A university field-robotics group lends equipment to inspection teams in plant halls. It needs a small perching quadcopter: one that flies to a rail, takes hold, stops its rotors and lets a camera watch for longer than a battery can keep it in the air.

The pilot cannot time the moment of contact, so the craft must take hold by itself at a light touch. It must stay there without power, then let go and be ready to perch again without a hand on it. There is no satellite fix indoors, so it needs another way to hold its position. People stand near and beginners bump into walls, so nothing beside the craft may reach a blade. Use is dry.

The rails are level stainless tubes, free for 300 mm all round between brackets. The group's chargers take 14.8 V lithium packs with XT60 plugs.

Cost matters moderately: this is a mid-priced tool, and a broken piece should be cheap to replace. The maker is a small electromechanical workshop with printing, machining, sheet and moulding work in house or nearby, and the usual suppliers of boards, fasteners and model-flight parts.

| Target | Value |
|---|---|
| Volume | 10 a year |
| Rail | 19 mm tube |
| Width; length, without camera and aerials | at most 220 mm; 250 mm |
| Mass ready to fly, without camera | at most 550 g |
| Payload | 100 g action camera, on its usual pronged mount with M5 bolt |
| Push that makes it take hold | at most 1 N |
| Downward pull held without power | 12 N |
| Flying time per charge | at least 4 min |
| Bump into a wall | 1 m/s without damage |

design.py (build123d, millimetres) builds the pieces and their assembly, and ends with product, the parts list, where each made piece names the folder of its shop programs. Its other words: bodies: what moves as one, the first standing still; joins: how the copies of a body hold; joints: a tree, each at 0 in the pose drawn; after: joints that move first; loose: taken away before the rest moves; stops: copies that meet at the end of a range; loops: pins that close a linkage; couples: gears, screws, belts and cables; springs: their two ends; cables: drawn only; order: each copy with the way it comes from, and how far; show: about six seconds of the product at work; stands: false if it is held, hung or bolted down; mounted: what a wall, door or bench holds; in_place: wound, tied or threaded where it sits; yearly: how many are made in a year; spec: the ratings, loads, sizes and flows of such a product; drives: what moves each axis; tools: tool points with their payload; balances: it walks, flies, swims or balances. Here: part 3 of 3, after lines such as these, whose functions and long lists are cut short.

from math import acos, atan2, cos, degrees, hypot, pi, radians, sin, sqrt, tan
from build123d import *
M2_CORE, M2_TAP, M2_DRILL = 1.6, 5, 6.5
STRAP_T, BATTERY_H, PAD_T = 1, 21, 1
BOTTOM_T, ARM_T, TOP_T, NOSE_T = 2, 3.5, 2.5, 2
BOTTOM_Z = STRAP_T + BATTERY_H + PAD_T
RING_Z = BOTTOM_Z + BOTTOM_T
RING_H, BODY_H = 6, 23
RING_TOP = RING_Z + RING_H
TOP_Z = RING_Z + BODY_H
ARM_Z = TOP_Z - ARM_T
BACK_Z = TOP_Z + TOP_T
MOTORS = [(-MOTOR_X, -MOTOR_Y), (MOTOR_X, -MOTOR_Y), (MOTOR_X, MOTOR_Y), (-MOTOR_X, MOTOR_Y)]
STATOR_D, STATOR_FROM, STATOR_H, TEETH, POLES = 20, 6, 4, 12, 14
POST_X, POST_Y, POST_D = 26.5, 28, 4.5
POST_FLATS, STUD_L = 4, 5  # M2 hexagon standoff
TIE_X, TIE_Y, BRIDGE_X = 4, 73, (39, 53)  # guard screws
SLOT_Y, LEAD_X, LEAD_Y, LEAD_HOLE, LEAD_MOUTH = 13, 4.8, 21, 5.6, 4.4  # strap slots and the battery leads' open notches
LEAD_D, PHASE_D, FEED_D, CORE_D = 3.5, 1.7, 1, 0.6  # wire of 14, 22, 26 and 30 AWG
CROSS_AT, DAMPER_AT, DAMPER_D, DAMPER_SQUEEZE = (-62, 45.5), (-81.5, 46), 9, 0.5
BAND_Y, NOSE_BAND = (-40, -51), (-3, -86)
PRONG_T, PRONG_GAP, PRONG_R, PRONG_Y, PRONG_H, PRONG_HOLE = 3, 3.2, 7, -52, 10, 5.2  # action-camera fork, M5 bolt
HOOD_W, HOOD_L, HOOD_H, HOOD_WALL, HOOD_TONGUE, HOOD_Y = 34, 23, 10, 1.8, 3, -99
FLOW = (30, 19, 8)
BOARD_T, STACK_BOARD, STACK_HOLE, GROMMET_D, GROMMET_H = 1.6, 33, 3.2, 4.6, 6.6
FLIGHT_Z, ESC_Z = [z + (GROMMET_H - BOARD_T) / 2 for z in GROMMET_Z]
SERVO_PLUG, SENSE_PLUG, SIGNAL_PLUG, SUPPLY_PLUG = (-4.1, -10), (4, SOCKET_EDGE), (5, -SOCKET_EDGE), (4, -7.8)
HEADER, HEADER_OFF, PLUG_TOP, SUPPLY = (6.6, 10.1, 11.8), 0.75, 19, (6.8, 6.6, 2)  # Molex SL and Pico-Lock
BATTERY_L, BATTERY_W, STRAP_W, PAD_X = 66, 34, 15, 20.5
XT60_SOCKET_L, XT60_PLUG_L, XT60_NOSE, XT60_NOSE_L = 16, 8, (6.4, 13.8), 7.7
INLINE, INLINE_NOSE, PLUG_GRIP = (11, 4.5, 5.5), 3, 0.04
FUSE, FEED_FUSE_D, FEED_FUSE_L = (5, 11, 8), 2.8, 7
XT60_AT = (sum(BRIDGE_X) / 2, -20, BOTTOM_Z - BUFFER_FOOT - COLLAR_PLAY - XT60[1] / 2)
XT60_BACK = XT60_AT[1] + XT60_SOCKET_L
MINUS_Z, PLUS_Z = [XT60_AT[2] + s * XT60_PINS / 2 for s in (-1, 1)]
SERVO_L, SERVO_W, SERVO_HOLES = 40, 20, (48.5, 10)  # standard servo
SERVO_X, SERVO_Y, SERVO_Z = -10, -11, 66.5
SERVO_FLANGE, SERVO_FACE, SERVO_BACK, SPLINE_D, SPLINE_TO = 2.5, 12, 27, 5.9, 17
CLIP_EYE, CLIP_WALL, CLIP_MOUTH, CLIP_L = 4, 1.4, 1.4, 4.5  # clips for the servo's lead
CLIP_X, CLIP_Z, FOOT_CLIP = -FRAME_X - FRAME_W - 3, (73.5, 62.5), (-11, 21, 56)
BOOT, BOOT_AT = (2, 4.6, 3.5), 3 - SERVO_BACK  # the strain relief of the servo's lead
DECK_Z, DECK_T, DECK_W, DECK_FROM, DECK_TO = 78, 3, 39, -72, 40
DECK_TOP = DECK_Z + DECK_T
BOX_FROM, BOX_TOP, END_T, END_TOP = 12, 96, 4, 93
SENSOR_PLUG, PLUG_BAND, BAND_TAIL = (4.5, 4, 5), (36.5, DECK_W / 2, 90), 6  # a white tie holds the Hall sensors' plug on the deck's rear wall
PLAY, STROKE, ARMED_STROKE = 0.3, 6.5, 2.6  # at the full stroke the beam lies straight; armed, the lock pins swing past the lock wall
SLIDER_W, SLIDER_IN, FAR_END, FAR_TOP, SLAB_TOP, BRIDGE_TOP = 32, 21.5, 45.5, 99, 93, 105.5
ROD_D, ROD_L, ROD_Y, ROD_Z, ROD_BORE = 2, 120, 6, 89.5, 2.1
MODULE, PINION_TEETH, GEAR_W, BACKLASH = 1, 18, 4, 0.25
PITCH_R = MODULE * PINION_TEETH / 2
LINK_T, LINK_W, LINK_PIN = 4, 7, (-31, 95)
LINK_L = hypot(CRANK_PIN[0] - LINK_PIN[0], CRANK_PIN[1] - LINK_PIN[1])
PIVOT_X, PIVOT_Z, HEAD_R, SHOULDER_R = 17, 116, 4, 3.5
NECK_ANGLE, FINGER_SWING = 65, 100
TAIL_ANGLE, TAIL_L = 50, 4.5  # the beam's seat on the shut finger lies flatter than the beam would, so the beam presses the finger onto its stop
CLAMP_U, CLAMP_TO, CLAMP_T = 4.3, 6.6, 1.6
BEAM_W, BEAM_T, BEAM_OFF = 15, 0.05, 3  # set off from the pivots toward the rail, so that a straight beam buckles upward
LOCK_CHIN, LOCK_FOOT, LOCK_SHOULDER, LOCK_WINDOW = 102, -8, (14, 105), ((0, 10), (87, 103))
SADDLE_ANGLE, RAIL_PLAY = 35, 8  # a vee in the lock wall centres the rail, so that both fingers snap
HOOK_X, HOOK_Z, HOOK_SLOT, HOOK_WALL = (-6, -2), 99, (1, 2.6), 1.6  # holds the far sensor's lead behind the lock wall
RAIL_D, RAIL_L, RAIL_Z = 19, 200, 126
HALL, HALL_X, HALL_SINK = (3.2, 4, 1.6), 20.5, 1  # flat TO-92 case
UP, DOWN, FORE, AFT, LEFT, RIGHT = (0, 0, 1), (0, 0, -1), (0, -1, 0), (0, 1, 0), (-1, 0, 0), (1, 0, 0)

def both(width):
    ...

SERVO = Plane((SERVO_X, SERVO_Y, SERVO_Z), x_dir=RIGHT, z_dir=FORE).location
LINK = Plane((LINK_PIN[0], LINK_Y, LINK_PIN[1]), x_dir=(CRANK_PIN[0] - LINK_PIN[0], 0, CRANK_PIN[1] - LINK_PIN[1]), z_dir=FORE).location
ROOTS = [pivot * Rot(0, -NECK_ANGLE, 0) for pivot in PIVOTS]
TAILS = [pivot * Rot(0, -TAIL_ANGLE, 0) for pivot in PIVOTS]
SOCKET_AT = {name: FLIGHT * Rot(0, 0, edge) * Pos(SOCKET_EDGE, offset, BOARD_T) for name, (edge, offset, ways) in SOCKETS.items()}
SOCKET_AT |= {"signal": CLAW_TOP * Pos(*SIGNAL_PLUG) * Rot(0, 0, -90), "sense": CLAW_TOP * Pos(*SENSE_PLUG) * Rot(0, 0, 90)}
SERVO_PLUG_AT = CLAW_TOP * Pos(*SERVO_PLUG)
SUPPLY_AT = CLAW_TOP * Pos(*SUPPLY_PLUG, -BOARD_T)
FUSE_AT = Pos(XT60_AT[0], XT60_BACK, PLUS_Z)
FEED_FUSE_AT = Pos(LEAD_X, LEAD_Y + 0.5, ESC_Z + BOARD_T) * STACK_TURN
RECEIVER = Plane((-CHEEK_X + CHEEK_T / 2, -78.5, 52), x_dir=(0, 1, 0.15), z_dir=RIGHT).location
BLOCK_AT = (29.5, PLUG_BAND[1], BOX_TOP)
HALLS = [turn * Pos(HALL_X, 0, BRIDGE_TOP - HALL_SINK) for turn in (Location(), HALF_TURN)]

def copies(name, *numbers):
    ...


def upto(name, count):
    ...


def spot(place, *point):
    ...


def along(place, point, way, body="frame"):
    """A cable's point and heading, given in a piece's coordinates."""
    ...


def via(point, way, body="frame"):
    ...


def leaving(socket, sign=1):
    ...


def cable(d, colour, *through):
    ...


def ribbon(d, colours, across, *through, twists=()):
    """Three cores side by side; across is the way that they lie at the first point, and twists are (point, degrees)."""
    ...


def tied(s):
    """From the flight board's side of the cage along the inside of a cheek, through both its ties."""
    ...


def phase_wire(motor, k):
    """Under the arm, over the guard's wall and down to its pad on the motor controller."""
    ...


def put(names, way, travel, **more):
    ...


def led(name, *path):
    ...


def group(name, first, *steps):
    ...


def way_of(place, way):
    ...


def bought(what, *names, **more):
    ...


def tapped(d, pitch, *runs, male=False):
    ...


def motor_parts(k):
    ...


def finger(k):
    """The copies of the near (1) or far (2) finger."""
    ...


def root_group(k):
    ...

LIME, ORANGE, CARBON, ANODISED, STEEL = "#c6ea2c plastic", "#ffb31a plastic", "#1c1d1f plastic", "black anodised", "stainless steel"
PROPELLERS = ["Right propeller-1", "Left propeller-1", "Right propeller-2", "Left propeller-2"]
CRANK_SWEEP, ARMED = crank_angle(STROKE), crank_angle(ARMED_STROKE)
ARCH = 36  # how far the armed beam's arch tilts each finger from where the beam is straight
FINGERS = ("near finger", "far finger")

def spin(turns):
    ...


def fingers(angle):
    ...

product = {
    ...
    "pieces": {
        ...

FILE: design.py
        **bought("silicone stack grommet M2 x 6.6", "Grommet", material="silicone", finish="#3050c0 rubber", grams=0.1),
        **bought("silicone camera damper 9.5 x 4", "Camera damper", material="silicone", finish="black rubber", grams=0.2, flexible=True),
        **bought("silicone cable grommet 3.6 x 5.6 x 2", "Lead grommet", material="silicone", finish="black rubber", grams=0.1),
        **bought("slow fuse 40 A 32 V, in a sleeve", "Main fuse", finish="#d83030 plastic", grams=1.5), **bought("fuse 2 A 125 V, in a sleeve", "Feed fuse", finish="black plastic", grams=0.2),
        **bought("stainless hexagon standoff M2 x 23, male and female", "Frame standoff", material="stainless steel 303", finish=STEEL, grams=2.5,
                 threads=tapped(2, 0.4, ((0, 0, 0), (0, 0, M2_TAP))) + tapped(2, 0.4, ((0, 0, BODY_H), (0, 0, BODY_H + STUD_L)), male=True)),
        **bought("PTFE-lined plain bush 2 x 3.5 x 3", "Rod bush", finish="bronze", grams=0.15),
        **bought("hardened ground rod 2 x 120", "Guide rod", material="hardened shaft steel", finish="blackened steel", grams=3),
        **bought("stainless tube 19 x 0.5, the perch", "Rail", material="stainless steel 304", finish="chrome", prop=True),
        **bought("MAGNET 3x2", "Finger magnet"), **bought("MAGNET 4x4", "Catch magnet"), **bought("ISO2338 2x12", "Crank pin"), **bought("ISO2338 2x28", "Lock pin"),
        **bought("INSERT M2x3", "Guard insert", "Tail insert", "Base insert", "Frame insert", "Axle insert", "Root insert"),
        **bought("INSERT M3x4", "Servo insert", "Stop insert"),
        **bought("ISO4762 M2x5", "Board screw"), **bought("ISO4762 M2x6", "Foot screw"),
        **bought("ISO4762 M2x8", "Cage screw", "Tail top screw"), **bought("ISO4762 M2x8 nylon patch", "Propeller screw"),
        **bought("ISO4762 M2x10", "Tail screw", "Guard screw", "Socket screw"), **bought("ISO4762 M2x14", "Nose screw"),
        **bought("ISO7045 M2x4", "Pivot screw"), **bought("ISO7045 M2x5", "Clamp screw"),
        **bought("ISO7045 M2x6", "Motor screw"), **bought("ISO7045 M2x8", "Mount screw", "Axle screw", "Comb screw"),
        **bought("ISO7045 M3x6", "Servo screw"), **bought("ISO7380 M2.5x10", "Horn screw", finish=STEEL), **bought("ISO7380 M2.5x8", "Crank screw", finish=STEEL),
        **bought("ISO10642 M2x6", "Bottom screw", "Deck screw"), **bought("ISO10642 M2x25", "Stack screw"), **bought("ISO4026 M3x16", "Stop screw"),
        **bought("ISO4032 M2", "Stack nut"), **bought("ISO10511 M2", "Stack lock nut", "Nose nut"), **bought("ISO7089 M2", "Axle washer"),
        **bought("ISO4035 M3", "Stop lock nut"), **bought("DIN1587 M3", "Stop dome nut"),
    },
    "bodies": {
        "frame": ["Arm plate-1"],
        **{f"rotor {k}": [f"Motor bell-{k}", f"Motor magnets-{k}", PROPELLERS[k - 1], *copies("Propeller screw", 2 * k - 1, 2 * k)] for k in (1, 2, 3, 4)},
        "crank": ["Servo output-1", "Servo horn-1", "Crank-1", "Horn screw-1", "Crank screw-1", "Crank pin-1"],
        "link": ["Link-1"],
        "far slider": ["Far slider-1", "Axle insert-2", "Short bush-2", "Axle washer-2", "Axle screw-2", *upto("Rod bush", 4), "Catch magnet-2",
                       "Hall sensor-2", "Pivot pin-2", *copies("Pivot screw", 3, 4)],
        "pinion": ["Pinion-1"],
        "near slider": ["Near slider-1", *upto("Guide rod", 2), "Hall sensor-1", "Pivot pin-1", *upto("Pivot screw", 2)],
        "near finger": finger(1),
        "far finger": finger(2),
        "rail": ["Rail-1"],
    },

    # Liquid threadlock crazes polycarbonate and PETG, so only the motor, cage and foot screws take it, which touch neither.
    #   Every other screw without a lock nut is bought with a dry nylon patch. The propeller screws are seated with 0.04 N m over the patch's drag: 100 N, or 13 MPa under each head.
    "joins": [
        # The inserts are knurled and melted in
        *[[c, f"Guard-{k}", "press"] for k in (1, 2) for c in copies("Guard insert", 2 * k - 1, 2 * k)],
        *[[c, "Tail mount-1", "press"] for c in upto("Tail insert", 2)],
        *[[c, "Claw base-1", "press"] for name in ("Base insert", "Frame insert", "Servo insert") for c in upto(name, 4)],
        ["Axle insert-1", "Deck-1", "press"], ["Stop insert-1", "Deck-1", "press"], ["Axle insert-2", "Far slider-1", "press"],
        *[[c, f"Finger root-{k}", "press"] for k in (1, 2) for c in finger(k) if "insert" in c],
        *[[f"Camera damper-{k}", f"Cheek-{k}", "press"] for k in (1, 2)],
        ["Servo horn-1", "Servo output-1", "press"],  # a spline that the horn screw keeps on
        ["Battery plug-1", "Power socket-1", "press"], ["Sensor plug-1", "Sensor socket-1", "press"],  # held by their sprung contacts
        *[[c, "Far slider-1", "press"] for c in upto("Rod bush", 4)],
        *[[c, "Near slider-1", "glue"] for c in upto("Guide rod", 2)],
        *[[f"Lock pin-{k}", f"Finger root-{k}", "glue"] for k in (1, 2)], ["Catch magnet-1", "Deck-1", "glue"], ["Catch magnet-2", "Far slider-1", "glue"],
        *[[f"Finger magnet-{k}", f"Finger root-{k}", "glue"] for k in (1, 2)], ["Hall sensor-1", "Near slider-1", "glue"], ["Hall sensor-2", "Far slider-1", "glue"],
        ["Crank pin-1", "Crank-1", "glue"], ["Sensor socket-1", "Deck-1", "glue"], ["Power socket-1", "Socket holder-1", "glue"],
        *[[c, holder, "tie"] for c, holder in zip(upto("Cable tie", 5), ("Cheek-1", "Cheek-1", "Cheek-2", "Cheek-2", "Nose plate-1"))],
        ["Plug tie-1", "Deck-1", "tie"], ["Plug tie-1", "Sensor plug-1", "tie"],
        # These are stuck on with double-sided tape, which also insulates the receiver
        ["Receiver-1", "Cheek-1", "glue"], ["Capacitor-1", "Top plate-1", "glue"], ["Sensor pad-1", "Sensor hood-1", "glue"], ["Flow sensor-1", "Sensor pad-1", "glue"],
        *[[c, "Bottom plate-1", "glue"] for c in upto("Battery pad", 2)], ["Battery pad-3", "Battery stop-1", "glue"], ["Battery pad-4", "Socket holder-1", "glue"],
        ["Battery strap-1", "Battery-1", "tie"], ["Battery strap-1", "Bottom plate-1", "tie"],  # closed by its hook-and-loop face
        *[[c, "Flight board-1", "solder"] for c in ["Controller socket-1", "USB socket-1", "Claw socket-1", *upto("Signal socket", 2)]],
        *[[c, "Claw board-1", "solder"] for c in ["Servo plug-1", "Supply socket-1", "Claw socket-2", "Signal socket-3"]],
        ["Main fuse-1", "Power socket-1", "solder"], ["Feed fuse-1", "Motor controller-1", "solder"],
    ],
    "joints": [
        *[{"name": f"rotor {k}", "type": "hinge", "on": "frame", "moves": f"rotor {k}", "at": [x, y, ARM_Z - STATOR_FROM], "axis": UP} for k, (x, y) in enumerate(MOTORS, 1)],
        {"name": "barrier", "type": "hinge", "on": "frame", "moves": "crank", "at": spot(SERVO, 0, 0, SERVO_FACE), "axis": FORE, "range": [0, CRANK_SWEEP]},
        {"name": "link", "type": "hinge", "on": "crank", "moves": "link", "at": spot(LINK, LINK_L, 0, LINK_T / 2), "axis": FORE},
        {"name": "far slide", "type": "slide", "on": "frame", "moves": "far slider", "at": [-FAR_END, 0, ROD_Z], "axis": LEFT, "range": [0, STROKE]},
        {"name": "pinion", "type": "hinge", "on": "frame", "moves": "pinion", "at": [0, 0, DECK_TOP + GEAR_W / 2], "axis": DOWN},
        {"name": "near slide", "type": "slide", "on": "frame", "moves": "near slider", "at": [SLIDER_IN, 0, ROD_Z], "axis": RIGHT, "range": [0, STROKE]},
        {"name": "near finger", "type": "hinge", "on": "near slider", "moves": "near finger", "at": [PIVOT_X, 0, PIVOT_Z], "axis": AFT, "range": [0, FINGER_SWING], "after": {"barrier": ARMED}},
        {"name": "far finger", "type": "hinge", "on": "far slider", "moves": "far finger", "at": [-PIVOT_X, 0, PIVOT_Z], "axis": FORE, "range": [0, FINGER_SWING], "after": {"barrier": ARMED}},
        {"name": "approach", "type": "slide", "on": "frame", "moves": "rail", "at": [0, 0, RAIL_Z], "axis": UP, "range": [-RAIL_PLAY, 60], "loose": True,
         "after": {"barrier": ARMED, **fingers(TAIL_ANGLE + ARCH)}},
    ],
    "loops": [{"between": ["link", "far slider"], "at": spot(LINK, 0, 0, LINK_T / 2), "axis": FORE}],
    "couples": [
        {"follows": "pinion", "drive": "far slide", "ratio": degrees(1 / PITCH_R), "between": ["Pinion-1", "Far slider-1"]},
        {"follows": "near slide", "drive": "pinion", "ratio": radians(PITCH_R), "between": ["Near slider-1", "Pinion-1"]},
    ],
    "stops": [
        *[{"joint": name, "at": angle, "between": [f"Finger root-{k}", f"{name.split()[0].title()} slider-1"]} for k, name in enumerate(FINGERS, 1) for angle in (0, FINGER_SWING)],
        {"joint": "barrier", "at": 0, "between": ["Far slider-1", "Near slider-1"]},
        {"joint": "barrier", "at": CRANK_SWEEP, "between": ["Far slider-1", "Stop dome nut-1"]},
    ],
    # Armed, the beam arches and holds the fingers open at 86 degrees. A rail that presses it with 0.6 N snaps it through, and it throws both fingers onto their shut stops.
    #   Their hooks then lie on the rail's flanks, where a pull wedges them instead of opening them (friction 0.2 or more), so the claw bears the craft before the servo moves.
    #   The servo draws the sliders in only when the mean Hall signal has reached 80% of its stored shut value: both fingers are then within 10 degrees of shut,
    #   and the lock wall cams a pin home from 16. The rotors keep their thrust until then. The full stroke pulls the beam straight and opens the claw; coming back arms it.
    "springs": [{"copy": "Beam-1", "from": ["near finger", spot(TAILS[0], CLAMP_TO, 0, BEAM_OFF)], "to": ["far finger", spot(TAILS[1], CLAMP_TO, 0, BEAM_OFF)]}],
    "drives": [
        *[{"joint": f"rotor {k}", "by": [f"Motor stator-{k}", f"Motor bell-{k}"], "rated": 0.03, "peak": 0.048, "speed": 198000, "brake": False} for k in (1, 2, 3, 4)],
        {"joint": "barrier", "by": ["Servo case-1", "Servo output-1"], "rated": 0.4, "peak": 1.1, "speed": 350, "brake": False},
    ],
    "tools": [{"on": "Camera mount-1", "at": [0, PRONG_Y, BACK_Z + PRONG_H], "payload_kg": 0.1}],
    "balances": True,
    "stands": False,
    "mounted": ["Rail-1"],
    # Battery rail: 14.8 V (16.8 V full), 10 A in hover, 60 A for seconds, from the pack through the XT60 pair and the 40 A fuse on its socket, in 14 AWG wire.
    #   Plus, with the fuse and the red lead, is the upper pin, on the XT60's square side; minus is the lower pin, on its chamfered side.
    #   It feeds the motor controller and its capacitor; from there three 22 AWG phase wires go to each motor (15 A for seconds), the eight-way harness to the flight board (1 A fuse;
    #   battery, ground, four throttle lines, current and telemetry), and a red and a black wire to the claw board's socket (1.2 A), behind a 2 A fuse on the controller's pad.
    #   Those two wind round the rear standoff, which keeps them from the rotor, with slack for the plug's travel and the stack's grommets.
    #   The pack has no guard of its own: the processor reads its filtered voltage and lands the craft. Both boards' converters run down to 7 V, below any sag.
    # The stop is the radio's arming switch: it, or loss of signal, cuts all four rotors, and the claw stays as it is. The XT60 is pulled only with the rotors still.
    # 5 V rail: 1 A, from the flight board's step-down converter, for the receiver and the flow sensor (a four-way lead each, tied taut inside the cheeks and on the nose plate).
    # 3.3 V rail: 0.3 A, from the 5 V rail, for the processor, gyroscope, barometer, log memory and both Hall sensors. On the bench the USB socket feeds both rails through a diode.
    #   A TVS array at that socket guards its two data lines.
    # 6 V rail: 3 A, from the claw board's step-down converter, for the servo (2.5 A stall) through its three-way lead, which is cut to length, clipped to the claw base and latched.
    #   Its coil bears 4.5 A and saturates at 8, against a peak of 3.7. Only the servo's pulses keep the converter on; they end 0.5 s after each move to a stop, so no stall lasts a second.
    # The five-way claw lead carries 3.3 V, ground, the mean of the two Hall signals, the servo's pulse and a second ground between the two boards.
    # The harness and the signal leads are drawn with fewer cores than they have, and the pack's balance lead is left off
    "cables": [
        *[phase_wire(motor, k) for motor in range(4) for k in range(3)],
        *[cable(LEAD_D, colour, via((22, -BATTERY_W / 2, z), FORE), via((22, XT60_AT[1] - XT60_PLUG_L, z), FORE), via((34, XT60_AT[1] - XT60_PLUG_L - 12, z), RIGHT),
                via((XT60_AT[0], XT60_AT[1] - XT60_PLUG_L, z), AFT)) for z, colour in ((PLUS_Z, "red"), (MINUS_Z, "black"))],
        cable(LEAD_D, "red", along(FUSE_AT, (0, FUSE[1], 0), AFT), via((32, LEAD_Y, 12.5), (-1, 0, -0.2)), via((LEAD_X + 12, LEAD_Y, 9.8), LEFT), via((LEAD_X, LEAD_Y, BOTTOM_Z - 1.2), UP),
              via((LEAD_X, LEAD_Y, ESC_Z), UP)),
        cable(LEAD_D, "black", via((XT60_AT[0], XT60_BACK, MINUS_Z), AFT), via((XT60_AT[0], 11, MINUS_Z), AFT), via((31, LEAD_Y + 5, MINUS_Z), LEFT),
              via((7.5, LEAD_Y + 4, 8.8), (-1, -0.2, 0.15)), via((-LEAD_X, LEAD_Y, BOTTOM_Z - 1.2), UP), via((-LEAD_X, LEAD_Y, ESC_Z), UP)),
        *[cable(0.8, colour, via((s * 2.5, -POST_Y - 9, TOP_Z - 5), AFT), via((s * 4.2, -POST_Y, 39), (s * 0.2, 1, -0.7)), via((s * 5, -16.5, ESC_Z + BOARD_T + 0.4), AFT))
          for s, colour in ((1, "red"), (-1, "black"))],
        cable(1, "white", leaving("controller"), along(SOCKET_AT["controller"], (5, 0, -2.2), DOWN), along(SOCKET_AT["controller"], (0, 0, ESC_Z - FLIGHT_Z + 0.5), LEFT)),
        *ribbon(CORE_D, ["black"] * 3, UP, leaving("receiver"), *tied(-1), via((-8.2, CROSS_AT[0], 41.6), (0.1, -1, 0)), along(RECEIVER, (8.5, -5, 2.5), (-0.6, 1, 0))),
        *ribbon(CORE_D, ("#e8e070", "#309060", "#3070c0"), UP, leaving("flow"), *tied(1), via((6, CROSS_AT[0], 41), (-0.5, -1, -0.35)), via((-0.6, -TIE_Y - 2, 36.6), (-0.4, -1, -0.35)),
                via((*NOSE_BAND, RING_TOP + NOSE_T + CORE_D / 2), FORE), via((-7, -98, 33.6), (-0.6, -1, -0.1)), via((-14, -111, 26.5), (-0.1, -1, -0.7)), via((-9, -117, 21), (1, 0, -0.3)),
                via((-4, HOOD_Y - FLOW[1] / 2 - 1.5, RING_Z - HOOD_WALL - PAD_T - 3), AFT), twists=((5, 30), (6, 40), (7, 20))),
        cable(1.2, "white", leaving("claw"), via((-9, 21.5, 42), (0.9, 0.5, 0)), via((0.3, 24, 40.2), (1, 0.35, -0.3)), leaving("signal", -1)),
        cable(FEED_D, "red", along(FEED_FUSE_AT, (0, 0, FEED_FUSE_L), UP), via((1.3, 23.6, 44.8), (-1, 0.55, 0)), via((-3.1, 26, 40.5), (-0.1, 0.1, -1)),
              via((-2.6, 29.4, 35.8), (0.5, 1, -0.7)), via((1, 31.4, 34.4), (1, 0.2, -0.1)), along(SUPPLY_AT, (0.75, -SUPPLY[1] / 2 - 1.5, -SUPPLY[2] / 2), AFT)),
        cable(FEED_D, "black", via((-LEAD_X, LEAD_Y + 1, ESC_Z + BOARD_T + FEED_D / 2), AFT), via((-LEAD_X, POST_Y - 1, 34.3), AFT), via((-0.8, POST_Y + 3.6, 33.4), (1, 0.35, 0)),
              along(SUPPLY_AT, (-0.75, -SUPPLY[1] / 2 - 1.5, -SUPPLY[2] / 2), AFT)),
        *ribbon(1.1, ("#3a2018", "#7a1c18", "#a85a18"), UP, along(SERVO, (-SERVO_X - SERVO_L / 2 - BOOT[0], 0, BOOT_AT), LEFT), via((-26, 13, 67.5), (-1, 0, 0.3)),
                via((CLIP_X, 7, 71), (0, -1, 0.35)), *[via((CLIP_X, SERVO_Y + y, CLIP_Z[0]), FORE) for y in (CLIP_L, 0)], via((-35.5, -19, 68), DOWN),
                *[via((CLIP_X, SERVO_Y + y, CLIP_Z[1]), AFT) for y in (0, CLIP_L)], via((CLIP_X, 9, 61), (0, 1, -0.2)), *[via((FOOT_CLIP[0] + x, *FOOT_CLIP[1:]), RIGHT) for x in both(CLIP_L)],
                via((SERVO_PLUG[0] + 0.5, 27.5, 58.5), (0, 1, 0.5)), via((SERVO_PLUG[0], 33.5, 61), (-0.1, 1, 0)), along(SERVO_PLUG_AT, (0, 0, PLUG_TOP), DOWN)),
        *ribbon(0.7, ["black"] * 3, AFT, along(HALLS[0], (HALL[0] / 2, 0, HALL[2] / 2), RIGHT, "near slider"), via((29.5, 7, 103), (0.1, 1, -0.2), "near slider"),
                via((31, 21.5, 103.3), AFT), via((28.8, 25.5, 101), (-1, 0, -1)), via((BLOCK_AT[0] - 3, BLOCK_AT[1] + INLINE[1] / 2, BOX_TOP + INLINE[2] / 2), FORE)),
        *ribbon(0.7, ["black"] * 3, AFT, along(HALLS[1], (HALL[0] / 2, 0, HALL[2] / 2), RIGHT, "far slider"), via((-30.5, 7, 104), (0, 1, -0.2), "far slider"),
                via((-27, 22, 101), (0.8, 0.7, -0.2)), via((-15, 22.5, HOOK_Z), (1, -0.35, 0)), *[via((x, (DECK_W + HOOK_SLOT[0]) / 2, HOOK_Z), RIGHT) for x in HOOK_X],
                via((LOCK_SHOULDER[0], DECK_W / 2 + 0.7, HOOK_Z), RIGHT), via((BLOCK_AT[0] - INLINE[0] / 2, BLOCK_AT[1], BOX_TOP + INLINE[2] / 2), RIGHT), twists=((2, 60), (3, 57))),
        *ribbon(0.5, ("white", "#f4e88a", "#f4e88a"), UP, via((BLOCK_AT[0] + INLINE[0] / 2 + SENSOR_PLUG[0], BLOCK_AT[1], BOX_TOP + INLINE[2] / 2), RIGHT),
                via((42, 24, 98), (-0.15, 1, -0.2)), via((34, 43, 88.5), (-0.4, 1, -0.6)),
                via((24, 62, 76.5), (-0.65, 1, -0.65)), via((9, 80, 64), (-1, 1, -0.8)), via((1.4, 82, 57), (-0.3, -0.8, -1)), via((1.5, 71, 43.5), (0.1, -1, -1)), leaving("sense", -1)),
        cable(1.2, "white", along(RECEIVER, (-8, -4, 3), (-1, 0.3, 0)), via((-8, -107, 56.5), (0, -1, 0.55)), via((-8, -130, 73), (0, -1, 1)), via((-8, -161, 114), (0, -0.7, 1))),
        cable(1.2, "white", along(RECEIVER, (-8, 3, 3.4), (-0.3, -1, 0.4)), via((-4, -99, 41), (-0.1, -1, -0.4)), via((-8, -135, 47.5), (0, -1, 0.33)), via((-8, -160, 55), (0, -1, 0.33))),
    ],
    "order": [
        {"put": ["Arm plate-1"]},
        *[put(motor_parts(k), DOWN, 20) for k in (1, 2, 3, 4)],
        put(upto("Motor screw", 16), UP, 10),
        put("Top plate-1", UP, 10),
        put(upto("Stack screw", 4), UP, 30),
        put(upto("Stack nut", 4), DOWN, 25),
        group("flight board", "Flight board-1", put(["Controller socket-1", "Claw socket-1", *upto("Signal socket", 2)], UP, 6), put("USB socket-1", DOWN, 6), put(upto("Grommet", 4), UP, 10)),
        put("@flight board", DOWN, 25),
        group("motor controller", "Motor controller-1", put(copies("Grommet", 5, 6, 7, 8), UP, 10), put("Feed fuse-1", UP, 6)),
        put("@motor controller", DOWN, 20),
        put(upto("Stack lock nut", 4), DOWN, 8),
        group("base", "Claw base-1", put(upto("Base insert", 4), DOWN, 6), put(upto("Frame insert", 4), UP, 6), put(upto("Servo insert", 4), FORE, 8),
              put(["Servo case-1", "Servo output-1"], FORE, 55), put(upto("Servo screw", 4), FORE, 25)),
        put("@base", UP, 20),
        put(upto("Frame standoff", 4), DOWN, 30),
        put("Capacitor-1", DOWN, 30),
        group("cage", "Cheek-1", put("Camera damper-1", LEFT, 8), put("Receiver-1", RIGHT, 8), put("Cage standoff-1", RIGHT, 8), put("Cage screw-1", LEFT, 12), put("Cheek-2", RIGHT, 8),
              put("Camera damper-2", RIGHT, 8), put("Cage screw-2", RIGHT, 12), put("Nose plate-1", DOWN, 8), put(upto("Foot screw", 2), DOWN, 10)),
        put("@cage", DOWN, 40),
        {"put": upto("Cable tie", 5), "in_place": "tied"},
        put("Camera mount-1", UP, 40),
        put(upto("Mount screw", 4), UP, 30),
        group("tail", "Tail mount-1", put(upto("Tail insert", 2), DOWN, 6)),
        put("@tail", AFT, 30),
        put(upto("Board standoff", 2), DOWN, 25),
        put(upto("Tail top screw", 2), UP, 15),
        group("claw board", "Claw board-1", put(["Servo plug-1", "Claw socket-2", "Signal socket-3"], UP, 6), put("Supply socket-1", DOWN, 6)),
        put("@claw board", DOWN, 30),
        put(upto("Board screw", 2), DOWN, 15),
        *[step for k in (1, 2) for step in (group(f"guard {k}", f"Guard-{k}", put(copies("Guard insert", 2 * k - 1, 2 * k), DOWN, 6)), put(f"@guard {k}", DOWN, 30))],
        put(upto("Tail screw", 2), DOWN, 14),
        group("flow sensor", "Sensor hood-1", put("Sensor pad-1", DOWN, 12), put("Flow sensor-1", DOWN, 12)),
        put("@flow sensor", DOWN, 15),
        put(upto("Nose screw", 2), DOWN, 25),
        put(upto("Nose nut", 2), UP, 30),
        group("tray", "Bottom plate-1", put(upto("Lead grommet", 2), DOWN, 6)),
        put("@tray", DOWN, 15),
        put(upto("Bottom screw", 4), DOWN, 15),
        group("deck", "Deck-1", put("Axle insert-1", UP, 20), put("Stop insert-1", LEFT, 8), put("Stop screw-1", LEFT, 20), led("Stop lock nut-1", (14, 0, 0), (0, 0, 20)),
              led("Stop dome nut-1", (6, 0, 0), (0, 0, 20)), put("Catch magnet-1", LEFT, 6), put("Sensor socket-1", UP, 8), put("Sensor plug-1", RIGHT, 8)),
        put("@deck", UP, 20),
        put(upto("Deck screw", 4), UP, 30),
        {"put": ["Plug tie-1"], "in_place": "tied"},
        led("Near slider-1", (-30, 0, 0), (0, 0, 30)),
        group("far slider", "Far slider-1", put(upto("Rod bush", 2), RIGHT, 6), put(copies("Rod bush", 3, 4), LEFT, 6), put("Catch magnet-2", LEFT, 15), put("Axle insert-2", FORE, 6),
              put("Short bush-2", FORE, 6), put("Link-1", FORE, 8), put("Axle washer-2", FORE, 4), put("Axle screw-2", FORE, 12)),
        led("@far slider", (0, 0, 16), (-20, 0, 30)),
        put("Short bush-1", UP, 45), put("Pinion-1", UP, 45), put("Axle washer-1", UP, 45), put("Axle screw-1", UP, 45),
        put(upto("Guide rod", 2), LEFT, 125),
        put(upto("Hall sensor", 2), UP, 20),
        {"group": "fingers", "steps": [root_group(1), {"put": ["@root 1"]}, put("Beam-1", way_of(TAILS[0], UP), 20), put("Beam clamp-1", way_of(TAILS[0], UP), 6),
                                       put(upto("Clamp screw", 2), way_of(TAILS[0], UP), 8), root_group(2), put("@root 2", way_of(TAILS[1], DOWN), 15),
                                       put("Beam clamp-2", way_of(TAILS[1], UP), 6), put(copies("Clamp screw", 3, 4), way_of(TAILS[1], UP), 8)]},
        put("@fingers", UP, 30),
        put(upto("Pivot pin", 2), FORE, 36),
        put(copies("Pivot screw", 1, 3), FORE, 10), put(copies("Pivot screw", 2, 4), AFT, 10),
        put(upto("Lock pin", 2), AFT, 32),
        put("Near comb-1", way_of(ROOTS[0], RIGHT), 25), put(upto("Comb screw", 2), way_of(ROOTS[0], RIGHT), 12),
        put("Far comb-1", way_of(ROOTS[1], RIGHT), 25), put(copies("Comb screw", 3, 4), way_of(ROOTS[1], RIGHT), 12),
        led("Servo horn-1", (0, -8, 0), (-20, 0, 50)),
        group("crank", "Crank-1", put("Crank pin-1", AFT, 12)),
        led("@crank", (0, -6, 0), (-20, 0, 50)),
        put("Crank screw-1", FORE, 12), put("Horn screw-1", FORE, 12),
        put(PROPELLERS, DOWN, 15),
        put(upto("Propeller screw", 8), DOWN, 12),
        group("battery stop", "Battery stop-1", put("Battery pad-3", RIGHT, 6)),
        put("@battery stop", DOWN, 20), put(upto("Guard screw", 2), DOWN, 25),
        group("power socket", "Socket holder-1", put("Battery pad-4", LEFT, 6), put("Power socket-1", FORE, 10), put("Main fuse-1", AFT, 12)),
        put("@power socket", DOWN, 10), put(upto("Socket screw", 2), DOWN, 25),
        put(upto("Battery pad", 2), DOWN, 10),
        put("Battery-1", DOWN, 15),
        {"put": ["Battery strap-1"], "in_place": "tied"},
        put("Battery plug-1", FORE, 12),
        put("Rail-1", AFT, 220),
    ],
    "show": [
        {"move": {**spin(4), "approach": -RAIL_PLAY}, "seconds": 0.8},
        {"move": {**spin(6), "barrier": ARMED}, "seconds": 0.3},
        {"move": {**spin(8), "barrier": CRANK_SWEEP, **fingers(TAIL_ANGLE), "approach": 2.5}, "seconds": 0.5},
        {"move": {**spin(13), "approach": 60}, "seconds": 1},
        {"move": {**spin(15), "barrier": ARMED, **fingers(TAIL_ANGLE + ARCH)}, "seconds": 0.4},
        {"move": {**spin(21), "approach": 11}, "seconds": 1.2},
        {"move": {**spin(22), **fingers(0), "approach": -RAIL_PLAY}, "seconds": 0.3},
        {"move": {**spin(24), "barrier": 0}, "seconds": 0.3},
        {"move": {**spin(27), "approach": 0}, "seconds": 1},
    ],
    "spec": {
        "grams": 510,
        "volts": 14.8,
        "loads": [{"on": "Near comb-1", "newtons": 6, "way": UP, "at": [0, 0, RAIL_Z + RAIL_D / 2]}, {"on": "Far comb-1", "newtons": 6, "way": UP, "at": [0, 0, RAIL_Z + RAIL_D / 2]}],
    },
}
